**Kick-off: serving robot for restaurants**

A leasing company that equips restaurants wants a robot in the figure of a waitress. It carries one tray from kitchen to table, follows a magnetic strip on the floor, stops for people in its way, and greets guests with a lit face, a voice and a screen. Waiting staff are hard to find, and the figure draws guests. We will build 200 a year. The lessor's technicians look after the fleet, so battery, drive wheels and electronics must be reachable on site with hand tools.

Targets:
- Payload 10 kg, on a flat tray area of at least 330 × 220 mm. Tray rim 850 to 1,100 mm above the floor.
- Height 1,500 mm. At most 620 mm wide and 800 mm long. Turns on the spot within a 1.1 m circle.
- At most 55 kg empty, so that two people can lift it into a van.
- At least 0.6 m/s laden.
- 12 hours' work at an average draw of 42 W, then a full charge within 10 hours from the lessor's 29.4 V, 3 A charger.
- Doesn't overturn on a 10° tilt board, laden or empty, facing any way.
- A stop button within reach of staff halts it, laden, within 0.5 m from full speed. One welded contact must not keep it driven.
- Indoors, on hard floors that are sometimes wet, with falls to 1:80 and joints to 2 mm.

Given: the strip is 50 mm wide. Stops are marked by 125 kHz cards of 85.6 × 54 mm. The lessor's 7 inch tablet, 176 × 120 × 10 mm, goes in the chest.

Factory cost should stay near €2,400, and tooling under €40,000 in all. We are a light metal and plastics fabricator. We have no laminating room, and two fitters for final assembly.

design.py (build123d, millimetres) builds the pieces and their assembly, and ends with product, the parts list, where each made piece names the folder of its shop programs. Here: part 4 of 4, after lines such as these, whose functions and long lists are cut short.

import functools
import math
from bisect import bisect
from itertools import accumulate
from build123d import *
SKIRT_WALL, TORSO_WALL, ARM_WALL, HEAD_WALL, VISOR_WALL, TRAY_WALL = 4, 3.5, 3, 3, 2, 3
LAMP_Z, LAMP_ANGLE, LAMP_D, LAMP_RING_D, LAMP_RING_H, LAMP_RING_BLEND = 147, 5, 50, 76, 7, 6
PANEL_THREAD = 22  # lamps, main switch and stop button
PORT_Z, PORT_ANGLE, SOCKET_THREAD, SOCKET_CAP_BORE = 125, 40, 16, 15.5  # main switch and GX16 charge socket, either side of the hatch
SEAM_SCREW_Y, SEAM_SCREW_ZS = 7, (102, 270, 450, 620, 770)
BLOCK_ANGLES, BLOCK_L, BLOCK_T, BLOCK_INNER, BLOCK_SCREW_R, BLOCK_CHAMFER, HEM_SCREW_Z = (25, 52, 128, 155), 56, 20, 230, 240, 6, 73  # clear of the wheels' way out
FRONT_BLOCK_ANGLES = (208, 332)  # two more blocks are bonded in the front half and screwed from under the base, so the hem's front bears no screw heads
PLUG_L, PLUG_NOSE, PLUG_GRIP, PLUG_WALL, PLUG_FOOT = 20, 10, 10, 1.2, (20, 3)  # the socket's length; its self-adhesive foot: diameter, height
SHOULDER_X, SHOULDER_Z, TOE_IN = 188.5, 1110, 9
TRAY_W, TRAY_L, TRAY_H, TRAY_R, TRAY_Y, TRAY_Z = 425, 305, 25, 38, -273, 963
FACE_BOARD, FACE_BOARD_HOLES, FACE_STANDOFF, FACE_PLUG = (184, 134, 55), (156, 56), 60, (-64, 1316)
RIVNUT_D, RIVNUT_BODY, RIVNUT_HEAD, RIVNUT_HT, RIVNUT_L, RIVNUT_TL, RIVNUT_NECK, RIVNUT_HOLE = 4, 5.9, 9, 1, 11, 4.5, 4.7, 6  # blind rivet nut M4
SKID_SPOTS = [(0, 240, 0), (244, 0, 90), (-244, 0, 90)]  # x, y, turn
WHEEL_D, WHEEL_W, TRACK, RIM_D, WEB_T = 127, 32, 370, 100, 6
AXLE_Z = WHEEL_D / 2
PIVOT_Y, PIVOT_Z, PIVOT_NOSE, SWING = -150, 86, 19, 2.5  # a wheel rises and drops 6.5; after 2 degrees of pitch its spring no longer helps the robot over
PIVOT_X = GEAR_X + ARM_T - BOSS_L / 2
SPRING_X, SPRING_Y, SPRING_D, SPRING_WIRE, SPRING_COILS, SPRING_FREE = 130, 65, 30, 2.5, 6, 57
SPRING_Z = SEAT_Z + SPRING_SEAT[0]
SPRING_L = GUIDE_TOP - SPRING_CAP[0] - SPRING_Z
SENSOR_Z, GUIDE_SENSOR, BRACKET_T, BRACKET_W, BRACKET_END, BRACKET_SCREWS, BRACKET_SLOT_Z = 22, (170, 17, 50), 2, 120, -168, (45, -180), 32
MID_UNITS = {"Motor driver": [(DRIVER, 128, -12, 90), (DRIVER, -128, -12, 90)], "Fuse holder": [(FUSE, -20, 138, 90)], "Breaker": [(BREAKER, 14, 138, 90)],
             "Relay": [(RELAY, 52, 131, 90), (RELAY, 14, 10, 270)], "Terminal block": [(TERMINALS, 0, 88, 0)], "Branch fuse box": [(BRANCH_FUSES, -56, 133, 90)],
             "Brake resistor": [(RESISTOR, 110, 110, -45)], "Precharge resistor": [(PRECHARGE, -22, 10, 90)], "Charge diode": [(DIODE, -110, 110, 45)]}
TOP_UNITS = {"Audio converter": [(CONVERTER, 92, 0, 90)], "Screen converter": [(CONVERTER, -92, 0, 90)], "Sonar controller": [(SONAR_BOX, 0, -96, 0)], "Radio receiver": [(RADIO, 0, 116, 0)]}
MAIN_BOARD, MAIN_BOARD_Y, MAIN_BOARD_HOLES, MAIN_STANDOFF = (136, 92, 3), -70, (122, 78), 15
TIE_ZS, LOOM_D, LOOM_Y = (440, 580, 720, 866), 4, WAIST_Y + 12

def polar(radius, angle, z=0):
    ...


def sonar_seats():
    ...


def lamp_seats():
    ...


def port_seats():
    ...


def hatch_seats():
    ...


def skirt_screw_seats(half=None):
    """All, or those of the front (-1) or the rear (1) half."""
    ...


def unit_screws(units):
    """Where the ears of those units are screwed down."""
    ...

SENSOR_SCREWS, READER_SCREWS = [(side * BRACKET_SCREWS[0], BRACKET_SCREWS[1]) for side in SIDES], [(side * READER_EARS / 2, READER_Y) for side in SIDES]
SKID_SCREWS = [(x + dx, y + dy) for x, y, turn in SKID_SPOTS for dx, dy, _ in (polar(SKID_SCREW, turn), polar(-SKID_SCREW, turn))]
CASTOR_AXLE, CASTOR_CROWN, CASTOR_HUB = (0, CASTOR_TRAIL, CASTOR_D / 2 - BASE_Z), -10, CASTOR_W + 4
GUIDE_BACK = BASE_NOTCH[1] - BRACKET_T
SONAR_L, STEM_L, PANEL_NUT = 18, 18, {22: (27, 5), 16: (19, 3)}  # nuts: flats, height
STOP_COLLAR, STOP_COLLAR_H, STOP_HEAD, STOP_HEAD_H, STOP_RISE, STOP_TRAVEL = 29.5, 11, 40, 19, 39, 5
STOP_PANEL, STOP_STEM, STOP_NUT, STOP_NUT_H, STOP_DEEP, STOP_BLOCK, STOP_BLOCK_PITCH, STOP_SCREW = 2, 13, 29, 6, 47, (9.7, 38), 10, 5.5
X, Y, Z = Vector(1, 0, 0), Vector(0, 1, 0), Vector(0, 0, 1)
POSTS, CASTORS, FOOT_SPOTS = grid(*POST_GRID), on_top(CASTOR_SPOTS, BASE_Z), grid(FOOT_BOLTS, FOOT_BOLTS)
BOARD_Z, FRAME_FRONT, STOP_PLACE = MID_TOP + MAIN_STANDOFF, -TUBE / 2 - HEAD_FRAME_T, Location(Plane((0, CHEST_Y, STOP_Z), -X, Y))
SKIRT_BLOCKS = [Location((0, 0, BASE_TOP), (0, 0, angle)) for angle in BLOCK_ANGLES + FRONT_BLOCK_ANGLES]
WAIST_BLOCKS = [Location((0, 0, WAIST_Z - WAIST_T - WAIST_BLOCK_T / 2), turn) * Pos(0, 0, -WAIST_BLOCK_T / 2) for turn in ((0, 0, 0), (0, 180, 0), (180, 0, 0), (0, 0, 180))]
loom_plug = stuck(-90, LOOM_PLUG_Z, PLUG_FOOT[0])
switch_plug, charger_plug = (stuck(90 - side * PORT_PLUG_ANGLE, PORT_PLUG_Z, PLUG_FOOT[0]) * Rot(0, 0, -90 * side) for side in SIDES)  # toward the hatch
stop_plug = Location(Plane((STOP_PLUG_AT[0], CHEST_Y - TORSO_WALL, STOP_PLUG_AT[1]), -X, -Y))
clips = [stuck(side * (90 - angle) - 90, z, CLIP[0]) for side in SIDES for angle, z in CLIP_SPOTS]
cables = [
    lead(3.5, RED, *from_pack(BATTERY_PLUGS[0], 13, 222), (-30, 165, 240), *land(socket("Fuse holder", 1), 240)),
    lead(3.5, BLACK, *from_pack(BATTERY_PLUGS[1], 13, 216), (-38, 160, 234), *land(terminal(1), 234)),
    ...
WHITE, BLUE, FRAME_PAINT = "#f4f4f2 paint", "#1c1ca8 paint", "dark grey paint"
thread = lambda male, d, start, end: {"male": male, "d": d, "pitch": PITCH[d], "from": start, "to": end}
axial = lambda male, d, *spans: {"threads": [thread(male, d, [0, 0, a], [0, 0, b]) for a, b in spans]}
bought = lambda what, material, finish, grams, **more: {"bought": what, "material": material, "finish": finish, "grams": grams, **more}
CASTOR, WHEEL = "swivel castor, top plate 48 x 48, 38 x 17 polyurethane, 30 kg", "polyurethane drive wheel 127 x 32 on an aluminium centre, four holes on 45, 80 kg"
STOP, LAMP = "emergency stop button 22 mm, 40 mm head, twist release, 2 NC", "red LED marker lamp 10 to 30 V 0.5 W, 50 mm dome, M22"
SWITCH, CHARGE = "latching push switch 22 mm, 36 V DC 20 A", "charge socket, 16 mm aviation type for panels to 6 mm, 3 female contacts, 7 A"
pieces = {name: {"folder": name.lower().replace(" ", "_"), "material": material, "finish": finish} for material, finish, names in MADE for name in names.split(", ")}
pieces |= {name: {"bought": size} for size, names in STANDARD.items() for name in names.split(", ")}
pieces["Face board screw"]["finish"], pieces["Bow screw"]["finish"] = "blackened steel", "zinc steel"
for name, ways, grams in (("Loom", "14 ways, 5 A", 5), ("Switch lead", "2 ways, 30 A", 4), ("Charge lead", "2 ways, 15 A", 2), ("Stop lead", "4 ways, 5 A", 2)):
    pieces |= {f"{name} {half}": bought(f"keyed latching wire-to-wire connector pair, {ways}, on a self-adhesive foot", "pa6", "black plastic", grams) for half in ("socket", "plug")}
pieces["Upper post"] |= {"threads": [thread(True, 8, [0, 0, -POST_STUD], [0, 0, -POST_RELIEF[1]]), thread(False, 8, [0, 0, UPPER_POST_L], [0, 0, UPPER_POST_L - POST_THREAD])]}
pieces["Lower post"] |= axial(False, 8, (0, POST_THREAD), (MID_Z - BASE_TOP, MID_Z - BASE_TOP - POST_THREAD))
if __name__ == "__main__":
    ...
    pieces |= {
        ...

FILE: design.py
        "Lead clip": bought("self-adhesive clip for a 3 mm lead, foot 14, nylon", "pa6", "natural white nylon", 0.4),
        "Skirt screw": bought("flanged button head screw ISO 7380-2 M4 x 12, head painted white", "steel", WHITE, 1.7, **axial(True, 4, (-12, 0))),
        "Motor washer": bought("wedge-locking washer pair M6, 13.5 x 2.5", "steel", "zinc steel", 2),
        "Rivet nut": bought("blind rivet nut M4, flat head, sheet 0.5-3, steel", "zinc steel", "zinc steel", 1.38, **axial(False, 4, (RIVNUT_HT - RIVNUT_L + RIVNUT_TL, RIVNUT_HT - RIVNUT_L))),
        "Wheel rim": bought(WHEEL, "aluminium", "aluminium", 205), "Tyre": bought(WHEEL, "polyurethane", "dark grey rubber", 175),
        "Castor plate": bought(CASTOR, "zinc steel", "zinc steel", 45), "Castor fork": bought(CASTOR, "zinc steel", "zinc steel", 60), "Castor roller": bought(CASTOR, "polyurethane", "dark grey plastic", 24),
        "Pivot bush": bought("flanged sintered bush 10 x 16 x 10, flange 22 x 3", "sintered bronze SINT-A50, oil-soaked", "bronze, brass-coloured", 11.6),
        "Circlip": bought("shaft circlip DIN 471 10 x 1, groove 9.6 x 1.1", "spring steel", "blackened spring steel", 0.4, flexible=True),
        "Battery": bought("lithium-ion battery pack 7S5P 25.9 V 25 Ah 648 Wh, with protection board, thermistor, fused 3 A charge port and pull loop", "pvc", "blue plastic", 3800),
        "Motor driver": bought("brushless motor driver 18 to 36 V, 5 A, 10 A peak, with electric braking", "aluminium", "black paint", 190),
        "Fuse holder": bought("blade fuse 20 A 32 V in its holder", "pa6", "black plastic", 25), "Breaker": bought("thermal circuit breaker 15 A 50 V DC", "pa6", "red plastic", 45),
        "Relay": bought("vehicle changeover relay, coil 24 V (to 32 V), contacts 30 A and 20 A", "pa6", "black plastic", 40), "Terminal block": bought("plug-in distribution block, 9 sockets on two plus bars and a minus bar, 30 A", "pa6", "green plastic", 66),
        "Branch fuse box": bought("3-way mini blade fuse box with minus bar, 32 V, fuses 2 A, 3 A and 3 A", "pa6", "black plastic", 40),
        "Brake resistor": bought("wirewound resistor 10 ohm 50 W in an aluminium housing", "aluminium", "aluminium", 32),
        "Precharge resistor": bought("wirewound resistor 47 ohm 25 W in an aluminium housing", "aluminium", "aluminium", 14), "Charge diode": bought("Schottky blocking diode module 60 V 10 A", "aluminium", "black paint", 22),
        "Socket cap": bought("push-on rubber dust cap for a 16 mm aviation socket", "rubber", "black rubber", 1.2),
        "Audio converter": bought("DC-DC converter 18 to 36 V in, 12 V 3 A out", "aluminium", "aluminium", 90), "Screen converter": bought("DC-DC converter 18 to 36 V in, 5 V 3 A out", "aluminium", "aluminium", 90),
        "Sonar controller": bought("ultrasonic ranging controller for four heads, 5 V 0.3 W", "abs", "black plastic", 70), "Sonar head": bought("ultrasonic parking sensor 40 kHz, 19 mm push-in rubber sleeve", "rubber", "black plastic", 14),
        "Radio receiver": bought("433 MHz remote control receiver 5 V 0.1 W", "abs", "grey plastic", 25), "Voice module": bought("speech recognition and MP3 module with amplifier, 12 V 10 W", "abs", "black plastic", 75),
        "Guide sensor": bought("magnetic guide sensor, 16 points at 10 mm, analogue output, 5 to 30 V 0.5 W", "aluminium", "black paint", 220,
                               threads=[thread(False, 4, [x, GUIDE_BACK, BRACKET_SLOT_Z], [x, GUIDE_BACK - 9, BRACKET_SLOT_Z]) for x, _ in SENSOR_SCREWS]),
        "Card reader": bought("RFID card reader 125 kHz, 5 V 0.4 W", "abs", "grey plastic", 95), "Reader spacer": bought("round spacer M4 x 15, bore 4.2, outside 8, nylon", "pa6", "natural white nylon", 0.6),
        "Screen": bought("7 inch Android touch screen with Wi-Fi, 5 V 6 W", "glass", "#9cc4e4 plastic", 330), "Screen spacer": bought("round spacer M3 x 12, bore 3.2, outside 6, nylon", "pa6", "natural white nylon", 0.3),
        "Speaker": bought("full-range loudspeaker 78 x 78 x 35, 4 ohm, 10 W", "zinc steel", "black paint", 178), "Microphone": bought("electret microphone 9.7 mm in a flanged rubber boot, with screened lead", "rubber", "black rubber", 2),
        "Marker lamp": bought(LAMP, "pc", "#c01818 plastic", 32, **axial(True, PANEL_THREAD, (-LAMP_RING_H - STEM_L, 0))), "Lamp nut": bought("panel nut M22 x 1.5", "pa6", "black plastic", 2, **axial(False, PANEL_THREAD, (0, 5))),
        "Main switch": bought(SWITCH, "stainless steel", "stainless steel", 38, **axial(True, PANEL_THREAD, (-STEM_L, 0))), "Switch nut": bought("panel nut M22 x 1.5, brass", "brass", "nickel", 10, **axial(False, PANEL_THREAD, (0, 5))),
        "Charge socket": bought(CHARGE, "zinc alloy, nickel plated", "nickel", 13, **axial(True, SOCKET_THREAD, (-STEM_L, 0))), "Socket nut": bought("panel nut M16 x 1, brass", "brass", "nickel", 2.5, **axial(False, SOCKET_THREAD, (0, 3))),
        "Stop button body": bought(STOP, "pa6", "yellow plastic", 14, **axial(True, PANEL_THREAD, (-STOP_STEM, -0.5))), "Stop button head": bought(STOP, "pa6", "red plastic", 14),
        "Stop button nut": bought(STOP, "pa6", "grey plastic", 4, **axial(False, PANEL_THREAD, (-STOP_PANEL - STOP_NUT_H, -STOP_PANEL))), "Stop button contacts": bought(STOP, "pa6", "grey plastic", 28),
        "Board standoff": bought("hexagon standoff M4 x 15, female-female, 7 across flats, brass", "brass", "brass", 4, **axial(False, 4, (0, MAIN_STANDOFF / 2), (MAIN_STANDOFF, MAIN_STANDOFF / 2))),
        "Face standoff": bought("hexagon standoff M4 x 60, female-female, 7 across flats, brass", "brass", "brass", 20, **axial(False, 4, (0, 10), (FACE_STANDOFF, FACE_STANDOFF - 10))),
        "Grommet": bought("rubber grommet for a 25 mm hole, 25 x 19, 5 mm panel", "rubber", "black rubber", 3.5, flexible=True),
        "Carrier grommet": bought("rubber grommet for a 25 mm hole, 25 x 19, 3 mm panel", "rubber", "black rubber", 3, flexible=True),
        "Earth tag": bought("crimp lug with a 10 mm eye for M5, wire to 4 mm2", "copper, tinned", "tin", 1.2),
        "Cable tie": bought("cable tie 4.8 x 250, nylon, 220 N", "pa66", "natural white nylon", 1.8, flexible=True),
        "Bow tie": bought("pre-tied satin bow tie with a hanging tab", "fabric", "#1a2aa8 fabric", 14),
    }

    def each(name, *numbers):
        """Copies by their numbers: a count, or first and last."""
        return [f"{name}-{k}" for k in range(numbers[0] if len(numbers) > 1 else 1, numbers[-1] + 1)]

    def of_side(n, *kinds):
        """The left (1) or right (2) share of each kind; a kind is a name, or a name and how many each side has."""
        kinds = [(kind, 1) if isinstance(kind, str) else kind for kind in kinds]
        return [copy for name, count in kinds for copy in each(name, (n - 1) * count + 1, n * count)]

    def put(copies, way=Z, travel=40, **more):
        return {"put": copies if isinstance(copies, list) else [copies], "from": [round(v, 4) for v in way], "travel": travel, **more}

    first = lambda *copies: {"put": list(copies)}
    group = lambda name, *steps: {"group": name, "steps": list(steps)}
    HANDS = [(1, "Left", "left", 1), (2, "Right", "right", -1)]
    CORNERS = ["front left", "front right", "rear left", "rear right"]

    def drive_steps(n, Side, side, way):
        out = X * way
        return [group(f"{side} drive", first(f"{Side} swing arm-1"), put(f"Pivot boss-{n}", -out), put(f"Pivot bush-{2 * n - 1}", out), put(f"Pivot bush-{2 * n}", -out), put(f"Spring seat-{n}"),
                      put(of_side(n, "Gearmotor case", "Gearmotor shaft"), -out, 60), put(of_side(n, ("Motor washer", 4)), -out, 60), put(of_side(n, ("Motor screw", 4)), -out, 80), put(f"Key-{n}", Z, 12), put(f"Wheel hub-{n}", out),
                      put(f"Hub washer-{n}", out), put(f"Hub screw-{n}", out), put(of_side(n, "Wheel rim", "Tyre"), out), put(of_side(n, ("Wheel screw", 4)), out)),
                put(f"@{side} drive", Z, 220), put(f"Pivot pin-{n}", out, 80), put(f"Circlip-{n}", -out, 8)]

    def arm_steps(n, Side, side, way):
        out = Vector(polar(way, -way * TOE_IN))
        return [group(f"{side} arm", first(f"Arm core-{n}"), put(f"Arm root-{n}", -out), put(f"Hand plate-{n}"), put(of_side(n, ("Root dowel", 2)), -out, 20), put(f"{Side} arm inner-1", -out, 80), put(f"{Side} arm outer-1", out, 60),
                      put(of_side(n, "Shoulder cap", "Elbow cap"), out), put(f"{Side} hand-1", -Z, 70)),
                put(f"@{side} arm", out, 120), put(of_side(n, ("Root screw", 4)), -out, 25)]

    def panel_steps(part, nut, seat):
        return [put(part, seat.z_dir), put(nut, -seat.z_dir, 35)]

    def stick_on(copy, place):
        return put(copy, Plane(place).z_dir, 20)

    def plug_in(copy, place, *further):
        return {"put": [copy], "path": [Plane(place).y_dir * (PLUG_NOSE + 1), *further]}

    def block_group(k):
        return group(f"skirt block {k}", first(f"Skirt block-{k}"), put(f"Block insert-{k}", -Z), *at_seats("Skirt insert", [k] * (k <= HEM)))

    screw_seats = skirt_screw_seats()
    HEM, WAIST, SEAM_SCREWS = len(BLOCK_ANGLES), len(WAIST_BLOCKS), len(SEAM_SCREW_ZS)
    rib_inserts = lambda n: range(HEM + WAIST + (n - 1) * SEAM_SCREWS + 1, HEM + WAIST + n * SEAM_SCREWS + 1)
    at_seats = lambda name, numbers: [put(f"{name}-{k}", screw_seats[k - 1].z_dir, 20) for k in numbers]

    order = [
        first("Base plate-1"),
        *[put([f"Castor plate-{k}", f"Castor fork-{k}", f"Castor roller-{k}"], -Z) for k in range(1, 5)],
        put(each("Castor screw", 16), -Z, 60),
        group("guide sensor", first("Sensor bracket-1"), put("Guide sensor-1", -Y), put(each("Sensor screw", 2), Y)), put("@guide sensor", -Z, 60), put(each("Bracket screw", 2), -Z),
        put(each("Reader spacer", 2), -Z), put("Card reader-1", -Z), put(each("Reader screw", 2), -Z),
        put(each("Skid", len(SKID_SPOTS)), -Z), put(each("Skid screw", len(SKID_SCREWS)), -Z, 70),
        put("Earth tag-1"), put("Earth screw-1"), put(each("Support dowel", 4)), put(each("Pivot support", 2)), put(each("Support screw", 4)),
        put(each("Spring guide", 2)), put(each("Guide screw", 2), -Z), put(each("Droop washer", 2), Z, 80),
        *[step for hand in HANDS for step in drive_steps(*hand)],
        put("Battery tray-1"), put("Battery pad-1"), put("Battery strap-1"), put(each("Strap screw", 2)),
        put(each("Lower post", 4), Z, 150), put(each("Post screw", 4), -Z), put(each("Spring", 2), Z, 70), put(each("Spring cap", 2), Z, 70), put(each("Spring washer", 2)), put(each("Spring screw", 2)),
        group("middle deck", first("Middle deck-1"), put(each("Grommet", 4), Z, 12), put([copy for name, units in MID_UNITS.items() for copy in each(name, len(units))]), put(each("Middle deck screw", len(unit_screws(MID_UNITS)))),
              put(each("Board standoff", 4)), put(each("Standoff screw", 4), -Z), put("Main board-1"), put(each("Board screw", 4))),
        put("@middle deck"), put(each("Upper post", 4), Z, 80),
        group("mast", first("Mast foot-1"), put("Mast-1"), *[put(f"Gusset-{k + 1}", polar(1, 90 * k)) for k in range(4)], put("Waist flange-1"),
              put(each("Rivet nut", 2), X, 15), put(each("Rivet nut", 3, 4), -Y, 15)),
        group("top deck", first("Top deck-1"), put("Grommet-5", Z, 12), put([f"{name}-1" for name in TOP_UNITS]), put(each("Top deck screw", 8)),
              put("@mast"), *[{"put": each("Foot bolt", k, k + 1), "path": [Z * 60, Y * 160 * way]} for k, way in ((1, -1), (3, 1))], put(each("Foot nut", 4), -Z), put("Voice module-1", X), put(each("Voice screw", 2), X)),
        put("@top deck"), put(each("Deck bolt", 4)), {"put": each("Cable tie", len(TIE_ZS)), "in_place": "tied"},
        group("speaker", first("Speaker bracket-1"), put("Speaker-1", Y, 80), put(each("Speaker screw", 4), -Y), put(each("Speaker nut", 4), Y)), put("@speaker", -Y, 80), put(each("Speaker bracket screw", 2), -Y, 70),
        group("hatch frame", first("Hatch frame-1"), *[put(f"Hatch insert-{k + 1}", seat.z_dir, 12) for k, seat in enumerate(hatch_seats())]),
        group("skirt rear", first("Skirt rear-1"), put("@hatch frame", -Y, 300),
              *panel_steps("Main switch-1", "Switch nut-1", port_seats()[0]), *panel_steps("Charge socket-1", "Socket nut-1", port_seats()[1]), put("Socket cap-1", port_seats()[1].z_dir, 15),
              stick_on("Switch lead socket-1", switch_plug), stick_on("Charge lead socket-1", charger_plug)),
        *[group(f"{side} rib", first(f"{Side} seam rib-1"), *at_seats("Skirt insert", rib_inserts(n))) for n, Side, side, _ in HANDS],
        *[block_group(k) for k in range(1, len(SKIRT_BLOCKS) + 1)],
        group("skirt front", first("Skirt front-1"), *[put(f"Sonar head-{k + 1}", seat.z_dir, 30) for k, seat in enumerate(sonar_seats())], put("Microphone-1", Y),
              *[step for k, seat in enumerate(lamp_seats(), 1) for step in [put(f"Lamp ring-{k}", seat.z_dir), *panel_steps(f"Marker lamp-{k}", f"Lamp nut-{k}", seat)]], put("@left rib", Y), put("@right rib", Y),
              *[put(f"@skirt block {k}", polar(-1, angle)) for k, angle in enumerate(FRONT_BLOCK_ANGLES, HEM + 1)], *[stick_on(f"Lead clip-{k}", place) for k, place in enumerate(clips, 1)],
              stick_on("Loom socket-1", loom_plug), plug_in("Loom plug-1", loom_plug)),  # plugged on its service loop, with the shell standing before the frame
        *[step for k in range(1, HEM + 1) for step in (put(f"@skirt block {k}"), put(f"Block screw-{k}", -Z))],
        *[step for k in range(1, WAIST + 1) for step in (
            group(f"waist block {k}", first(f"Waist block-{k}"), put(f"Waist insert-{k}"), *at_seats("Skirt insert", [HEM + k])), put(f"@waist block {k}", -Z), put(f"Waist block screw-{k}"))],
        put("@skirt rear", Y, 300), *at_seats("Skirt screw", range(1, HEM + WAIST - 1)),
        plug_in("Switch lead plug-1", switch_plug, X * -110, Y * 150), plug_in("Charge lead plug-1", charger_plug, X * 110, Y * 150),  # through the hatch
        put("@skirt front", -Y, 300), put(each("Block screw", HEM + 1, len(SKIRT_BLOCKS)), -Z), *at_seats("Skirt screw", [HEM + WAIST - 1, HEM + WAIST, *rib_inserts(1), *rib_inserts(2)]),
        group("spine", first("Spine foot-1"), put("Spine-1"), put("Shoulder bar-1", X), put("Shoulder bar-2", -X), put("Shoulder plate-1", X), put("Shoulder plate-2", -X), put(each("Crush sleeve", 9), Y, 50)),
        put("@spine"), put(each("Waist screw", 4), Z, 200),
        put(each("Back post", 3), Y), put(each("Back post bolt", 3), -Y, 70),
        group("carrier", first("Screen carrier-1"), put("Carrier grommet-1", -Y, 12), put(each("Chest post", 3), Y), put(each("Carrier screw", 3), -Y), put(each("Screen pad", 2), -Y)),
        group("chest", first("Bezel-1"), put(each("Bezel insert", 4), Y), put("Torso front-1", Y), put("Screen-1", Y, 130), put(each("Screen spacer", 4), Y, 130), put("@carrier", Y, 130), put(each("Bezel screw", 4), Y),
              put(each("Side rib", 2) + each("Shoulder rib", 2), Y), put("Bow tie-1", -Y), put("Bow screw-1", -Y), put("Bow nut-1", Y)),
        put("@chest", -Y, 130), put(each("Chest post bolt", 3), Y, 70),
        *[step for hand in HANDS for step in arm_steps(*hand)],
        group("back", first("Torso rear-1"), put(["Stop button body-1", "Stop button head-1"], Y), put("Stop button nut-1", -Y), put("Stop button contacts-1", -Y),
              stick_on("Stop lead socket-1", stop_plug), plug_in("Stop lead plug-1", stop_plug)),  # plugged on its service loop, with the back held off
        put("@back", Y, 130), put(each("Back screw", 3), Y),
        group("head frame", first("Head frame-1"), *[put(of_side(n, ("Ear nut", 2)), X * -way, 15) for n, _, _, way in HANDS], put(each("Face standoff", 4), -Y), put(each("Face standoff screw", 4), Y)),
        put("@head frame", -Y, 80), put(each("Head bolt", 2), -Y, 60), put(each("Head nut", 2), Y), put("Head post-1", Y), put("Head post bolt-1", -Y, 70), put("Face board-1", -Y), put(each("Face board screw", 4), -Y),
        *[step for n, _, _, way in HANDS for step in (put(f"Ear-{n}", X * way), put(of_side(n, ("Ear screw", 2)), X * way, 60))],
        group("face", first("Head front-1"), put("Visor-1", -Y, 120), put("Face lens-1", Y, 160), put("Head rib-1", Y)),
        put("@face", -Y, 160), put("Head rear-1", Y, 160), put("Head screw-1", Y),
        put("Battery-1", Y, 200), {"put": ["Battery stop-1"], "path": [Z * 10, Y * 120]}, put(each("Battery stop screw", 2), Z, 200),  # through the hatch, as in service
        put("Hatch-1", Y), *[put(f"Hatch screw-{k + 1}", seat.z_dir, 20) for k, seat in enumerate(hatch_seats())],
        group("tray", first("Tray-1"), put(each("Tray peg", 4), -Z)), put("@tray", Z, 20),
    ]

    joined = lambda how, copy, *others: [[copy, other, how] for other in others]
    paired = lambda how, ones, others: [[a, b, how] for a, b in zip(ones, others)]
    # Welds are MIG fillets. Each arm's core is welded in a jig that holds its root by the dowel holes and lays its hand plate level.
    # Glue is gap-filling methacrylate adhesive. The arms' halves are bonded in their trimming nests, and the face to the ears once these are screwed to the frame. The foam pads, lead clips and the sockets on the shells are self-adhesive.
    # The front half's two hem blocks are bonded at its trial fit, while it is screwed to the waist and to the rear half.
    # Screws in hubs, wheels, castors, skids, pivot supports, posts and arm roots are set with medium threadlocker, which is not listed
    joins = [
        *joined("weld", "Mast-1", "Mast foot-1", "Waist flange-1", *each("Gusset", 4)), *joined("weld", "Mast foot-1", *each("Gusset", 4)),
        *joined("weld", "Spine-1", "Spine foot-1", *each("Shoulder bar", 2), *each("Crush sleeve", 5)), *paired("weld", each("Shoulder bar", 2), each("Shoulder plate", 2)),
        *joined("weld", "Shoulder bar-1", *each("Crush sleeve", 6, 7)), *joined("weld", "Shoulder bar-2", *each("Crush sleeve", 8, 9)),
        *[join for n, Side, *_ in HANDS for join in (
            *joined("weld", f"Pivot boss-{n}", f"{Side} swing arm-1"), *joined("press", f"Pivot boss-{n}", *of_side(n, ("Pivot bush", 2))), *joined("weld", f"Arm core-{n}", *of_side(n, "Arm root", "Hand plate")),
            *joined("glue", f"{Side} arm inner-1", f"{Side} arm outer-1", f"Arm root-{n}"), *joined("glue", f"{Side} arm outer-1", *of_side(n, "Shoulder cap", "Elbow cap")),
            *joined("glue", f"Arm core-{n}", *of_side(n, "Shoulder cap", "Elbow cap")), *joined("glue", f"{Side} hand-1", f"Hand plate-{n}"),
            *joined("press", f"{Side} swing arm-1", f"Spring seat-{n}"), *joined("press", "Base plate-1", *of_side(n, ("Support dowel", 2))),
            *joined("press", f"Arm root-{n}", *of_side(n, ("Root dowel", 2))), *joined("press", f"{Side} seam rib-1", *(f"Skirt insert-{k}" for k in rib_inserts(n))))],
        *joined("glue", "Skirt front-1", "Left seam rib-1", "Right seam rib-1", *each("Lamp ring", 2), "Microphone-1", "Loom socket-1", *each("Lead clip", len(clips)), *each("Skirt block", HEM + 1, len(SKIRT_BLOCKS))),
        *joined("glue", "Skirt rear-1", "Hatch frame-1", "Switch lead socket-1", "Charge lead socket-1"), *joined("glue", "Torso rear-1", "Stop lead socket-1"),
        *joined("glue", "Torso front-1", *each("Side rib", 2), *each("Shoulder rib", 2)), *joined("press", "Head frame-1", *each("Ear nut", 4)), *joined("press", "Charge socket-1", "Socket cap-1"),
        *paired("press", each("Skirt block", HEM) + each("Waist block", WAIST), each("Skirt insert", HEM + WAIST)),
        *paired("press", each("Skirt block", 6), each("Block insert", 6)), *paired("press", each("Waist block", WAIST), each("Waist insert", WAIST)), *joined("crimp", "Mast-1", *each("Rivet nut", 4)),
        *joined("press", "Skirt front-1", *each("Sonar head", 4)), *joined("press", "Hatch frame-1", *each("Hatch insert", 4)),
        *joined("press", "Bezel-1", *each("Bezel insert", 4)), *joined("glue", "Screen carrier-1", *each("Screen pad", 2)), *joined("glue", "Battery tray-1", "Battery pad-1"),
        *joined("glue", "Head front-1", "Visor-1", "Head rib-1", *each("Ear", 2)), *joined("glue", "Visor-1", "Face lens-1"), *joined("tie", "Mast-1", *each("Cable tie", len(TIE_ZS))),
        *joined("glue", "Tray-1", *each("Tray peg", 4)), *joined("rests", "Tray-1", *each("Hand plate", 2)),
    ]

    bodies, joints = {"frame": ["Base plate-1"], "stop button": ["Stop button head-1"]}, []
    for n, Side, side, way in HANDS:
        bodies[f"{side} swing arm"] = [f"{Side} swing arm-1", *of_side(n, "Pivot boss", ("Pivot bush", 2), "Spring seat", "Gearmotor case", ("Motor washer", 4), ("Motor screw", 4))]
        bodies[f"{side} wheel"] = of_side(n, "Gearmotor shaft", "Key", "Wheel hub", "Hub washer", "Hub screw", "Wheel rim", "Tyre", ("Wheel screw", 4))
        # The floor holds each arm at 0 against its spring; below 0 the wheel follows a dip
        joints += [{"name": f"{side} suspension", "type": "hinge", "on": "frame", "moves": f"{side} swing arm", "at": [way * PIVOT_X, PIVOT_Y, PIVOT_Z], "axis": X, "range": [-SWING, SWING], "holds_by": "load"},
                   {"name": f"{side} wheel", "type": "hinge", "on": f"{side} swing arm", "moves": f"{side} wheel", "at": [way * TRACK / 2, 0, AXLE_Z], "axis": X}]
    for k, (corner, castor) in enumerate(zip(CORNERS, CASTORS), 1):
        bodies |= {f"{corner} fork": [f"Castor fork-{k}"], f"{corner} roller": [f"Castor roller-{k}"]}
        joints += [{"name": f"{corner} swivel", "type": "hinge", "on": "frame", "moves": f"{corner} fork", "at": castor.position, "axis": Z},
                   {"name": f"{corner} roller", "type": "hinge", "on": f"{corner} fork", "moves": f"{corner} roller", "at": castor.position + Vector(CASTOR_AXLE), "axis": X}]
    joints.append({"name": "stop", "type": "slide", "on": "frame", "moves": "stop button", "at": STOP_PLACE.position, "axis": -Y, "range": [0, STOP_TRAVEL], "holds_by": ["Stop button body-1", "Stop button head-1"]})

    product = {
        "name": "Restaurant delivery robot", "yearly": 200, "pieces": pieces, "bodies": bodies, "joins": joins, "joints": joints,
        "stops": [{"joint": f"{side} suspension", "at": at, "between": pair} for n, Side, side, _ in HANDS
                  for at, pair in ((-SWING, [f"{Side} swing arm-1", f"Droop washer-{n}"]), (SWING, of_side(n, "Spring seat", "Spring cap")))],
        "springs": [{"copy": f"Spring-{n}", "from": [f"{side} swing arm", [way * SPRING_X, SPRING_Y, SPRING_Z]], "to": ["frame", [way * SPRING_X, SPRING_Y, SPRING_Z + SPRING_L]]} for n, _, side, way in HANDS],
        "rolls": {"along": -Y, "wheels": [[f"{side} wheel", f"Tyre-{n}"] for n, _, side, _ in HANDS] + [[f"{corner} roller", f"Castor roller-{k}"] for k, corner in enumerate(CORNERS, 1)]},
        "drives": [{"joint": f"{side} wheel", "by": of_side(n, "Gearmotor case", "Gearmotor shaft"), "rated": 4, "peak": 8, "speed": 600, "brake": False} for n, _, side, _ in HANDS],
        "tools": [{"on": "Tray-1", "at": [0, TRAY_Y, TRAY_Z + TRAY_WALL], "payload_kg": 10}], "carries": [{"on": ["Tray-1"], "newtons": 98}],
        "cables": cables, "order": order,
        "show": [{"light": True, "seconds": 0.5}, {"move": {"roll": 600}, "seconds": 2}, {"move": {"left suspension": 2, "right suspension": 2}, "seconds": 0.4}, {"move": {"left suspension": 0, "right suspension": 0}, "seconds": 0.4},
                 {"move": {f"{corner} swivel": 180 for corner in CORNERS}, "seconds": 0.8}, {"move": {"roll": 0}, "seconds": 2}],
        "spec": {"size": [None, None, 1500], "grams": 48000, "volts": 25.9, "watts": 42, "run_hours": 12, "loads": [{"joint": f"{side} wheel", "newton_metres": 8} for _, _, side, _ in HANDS]},
    }
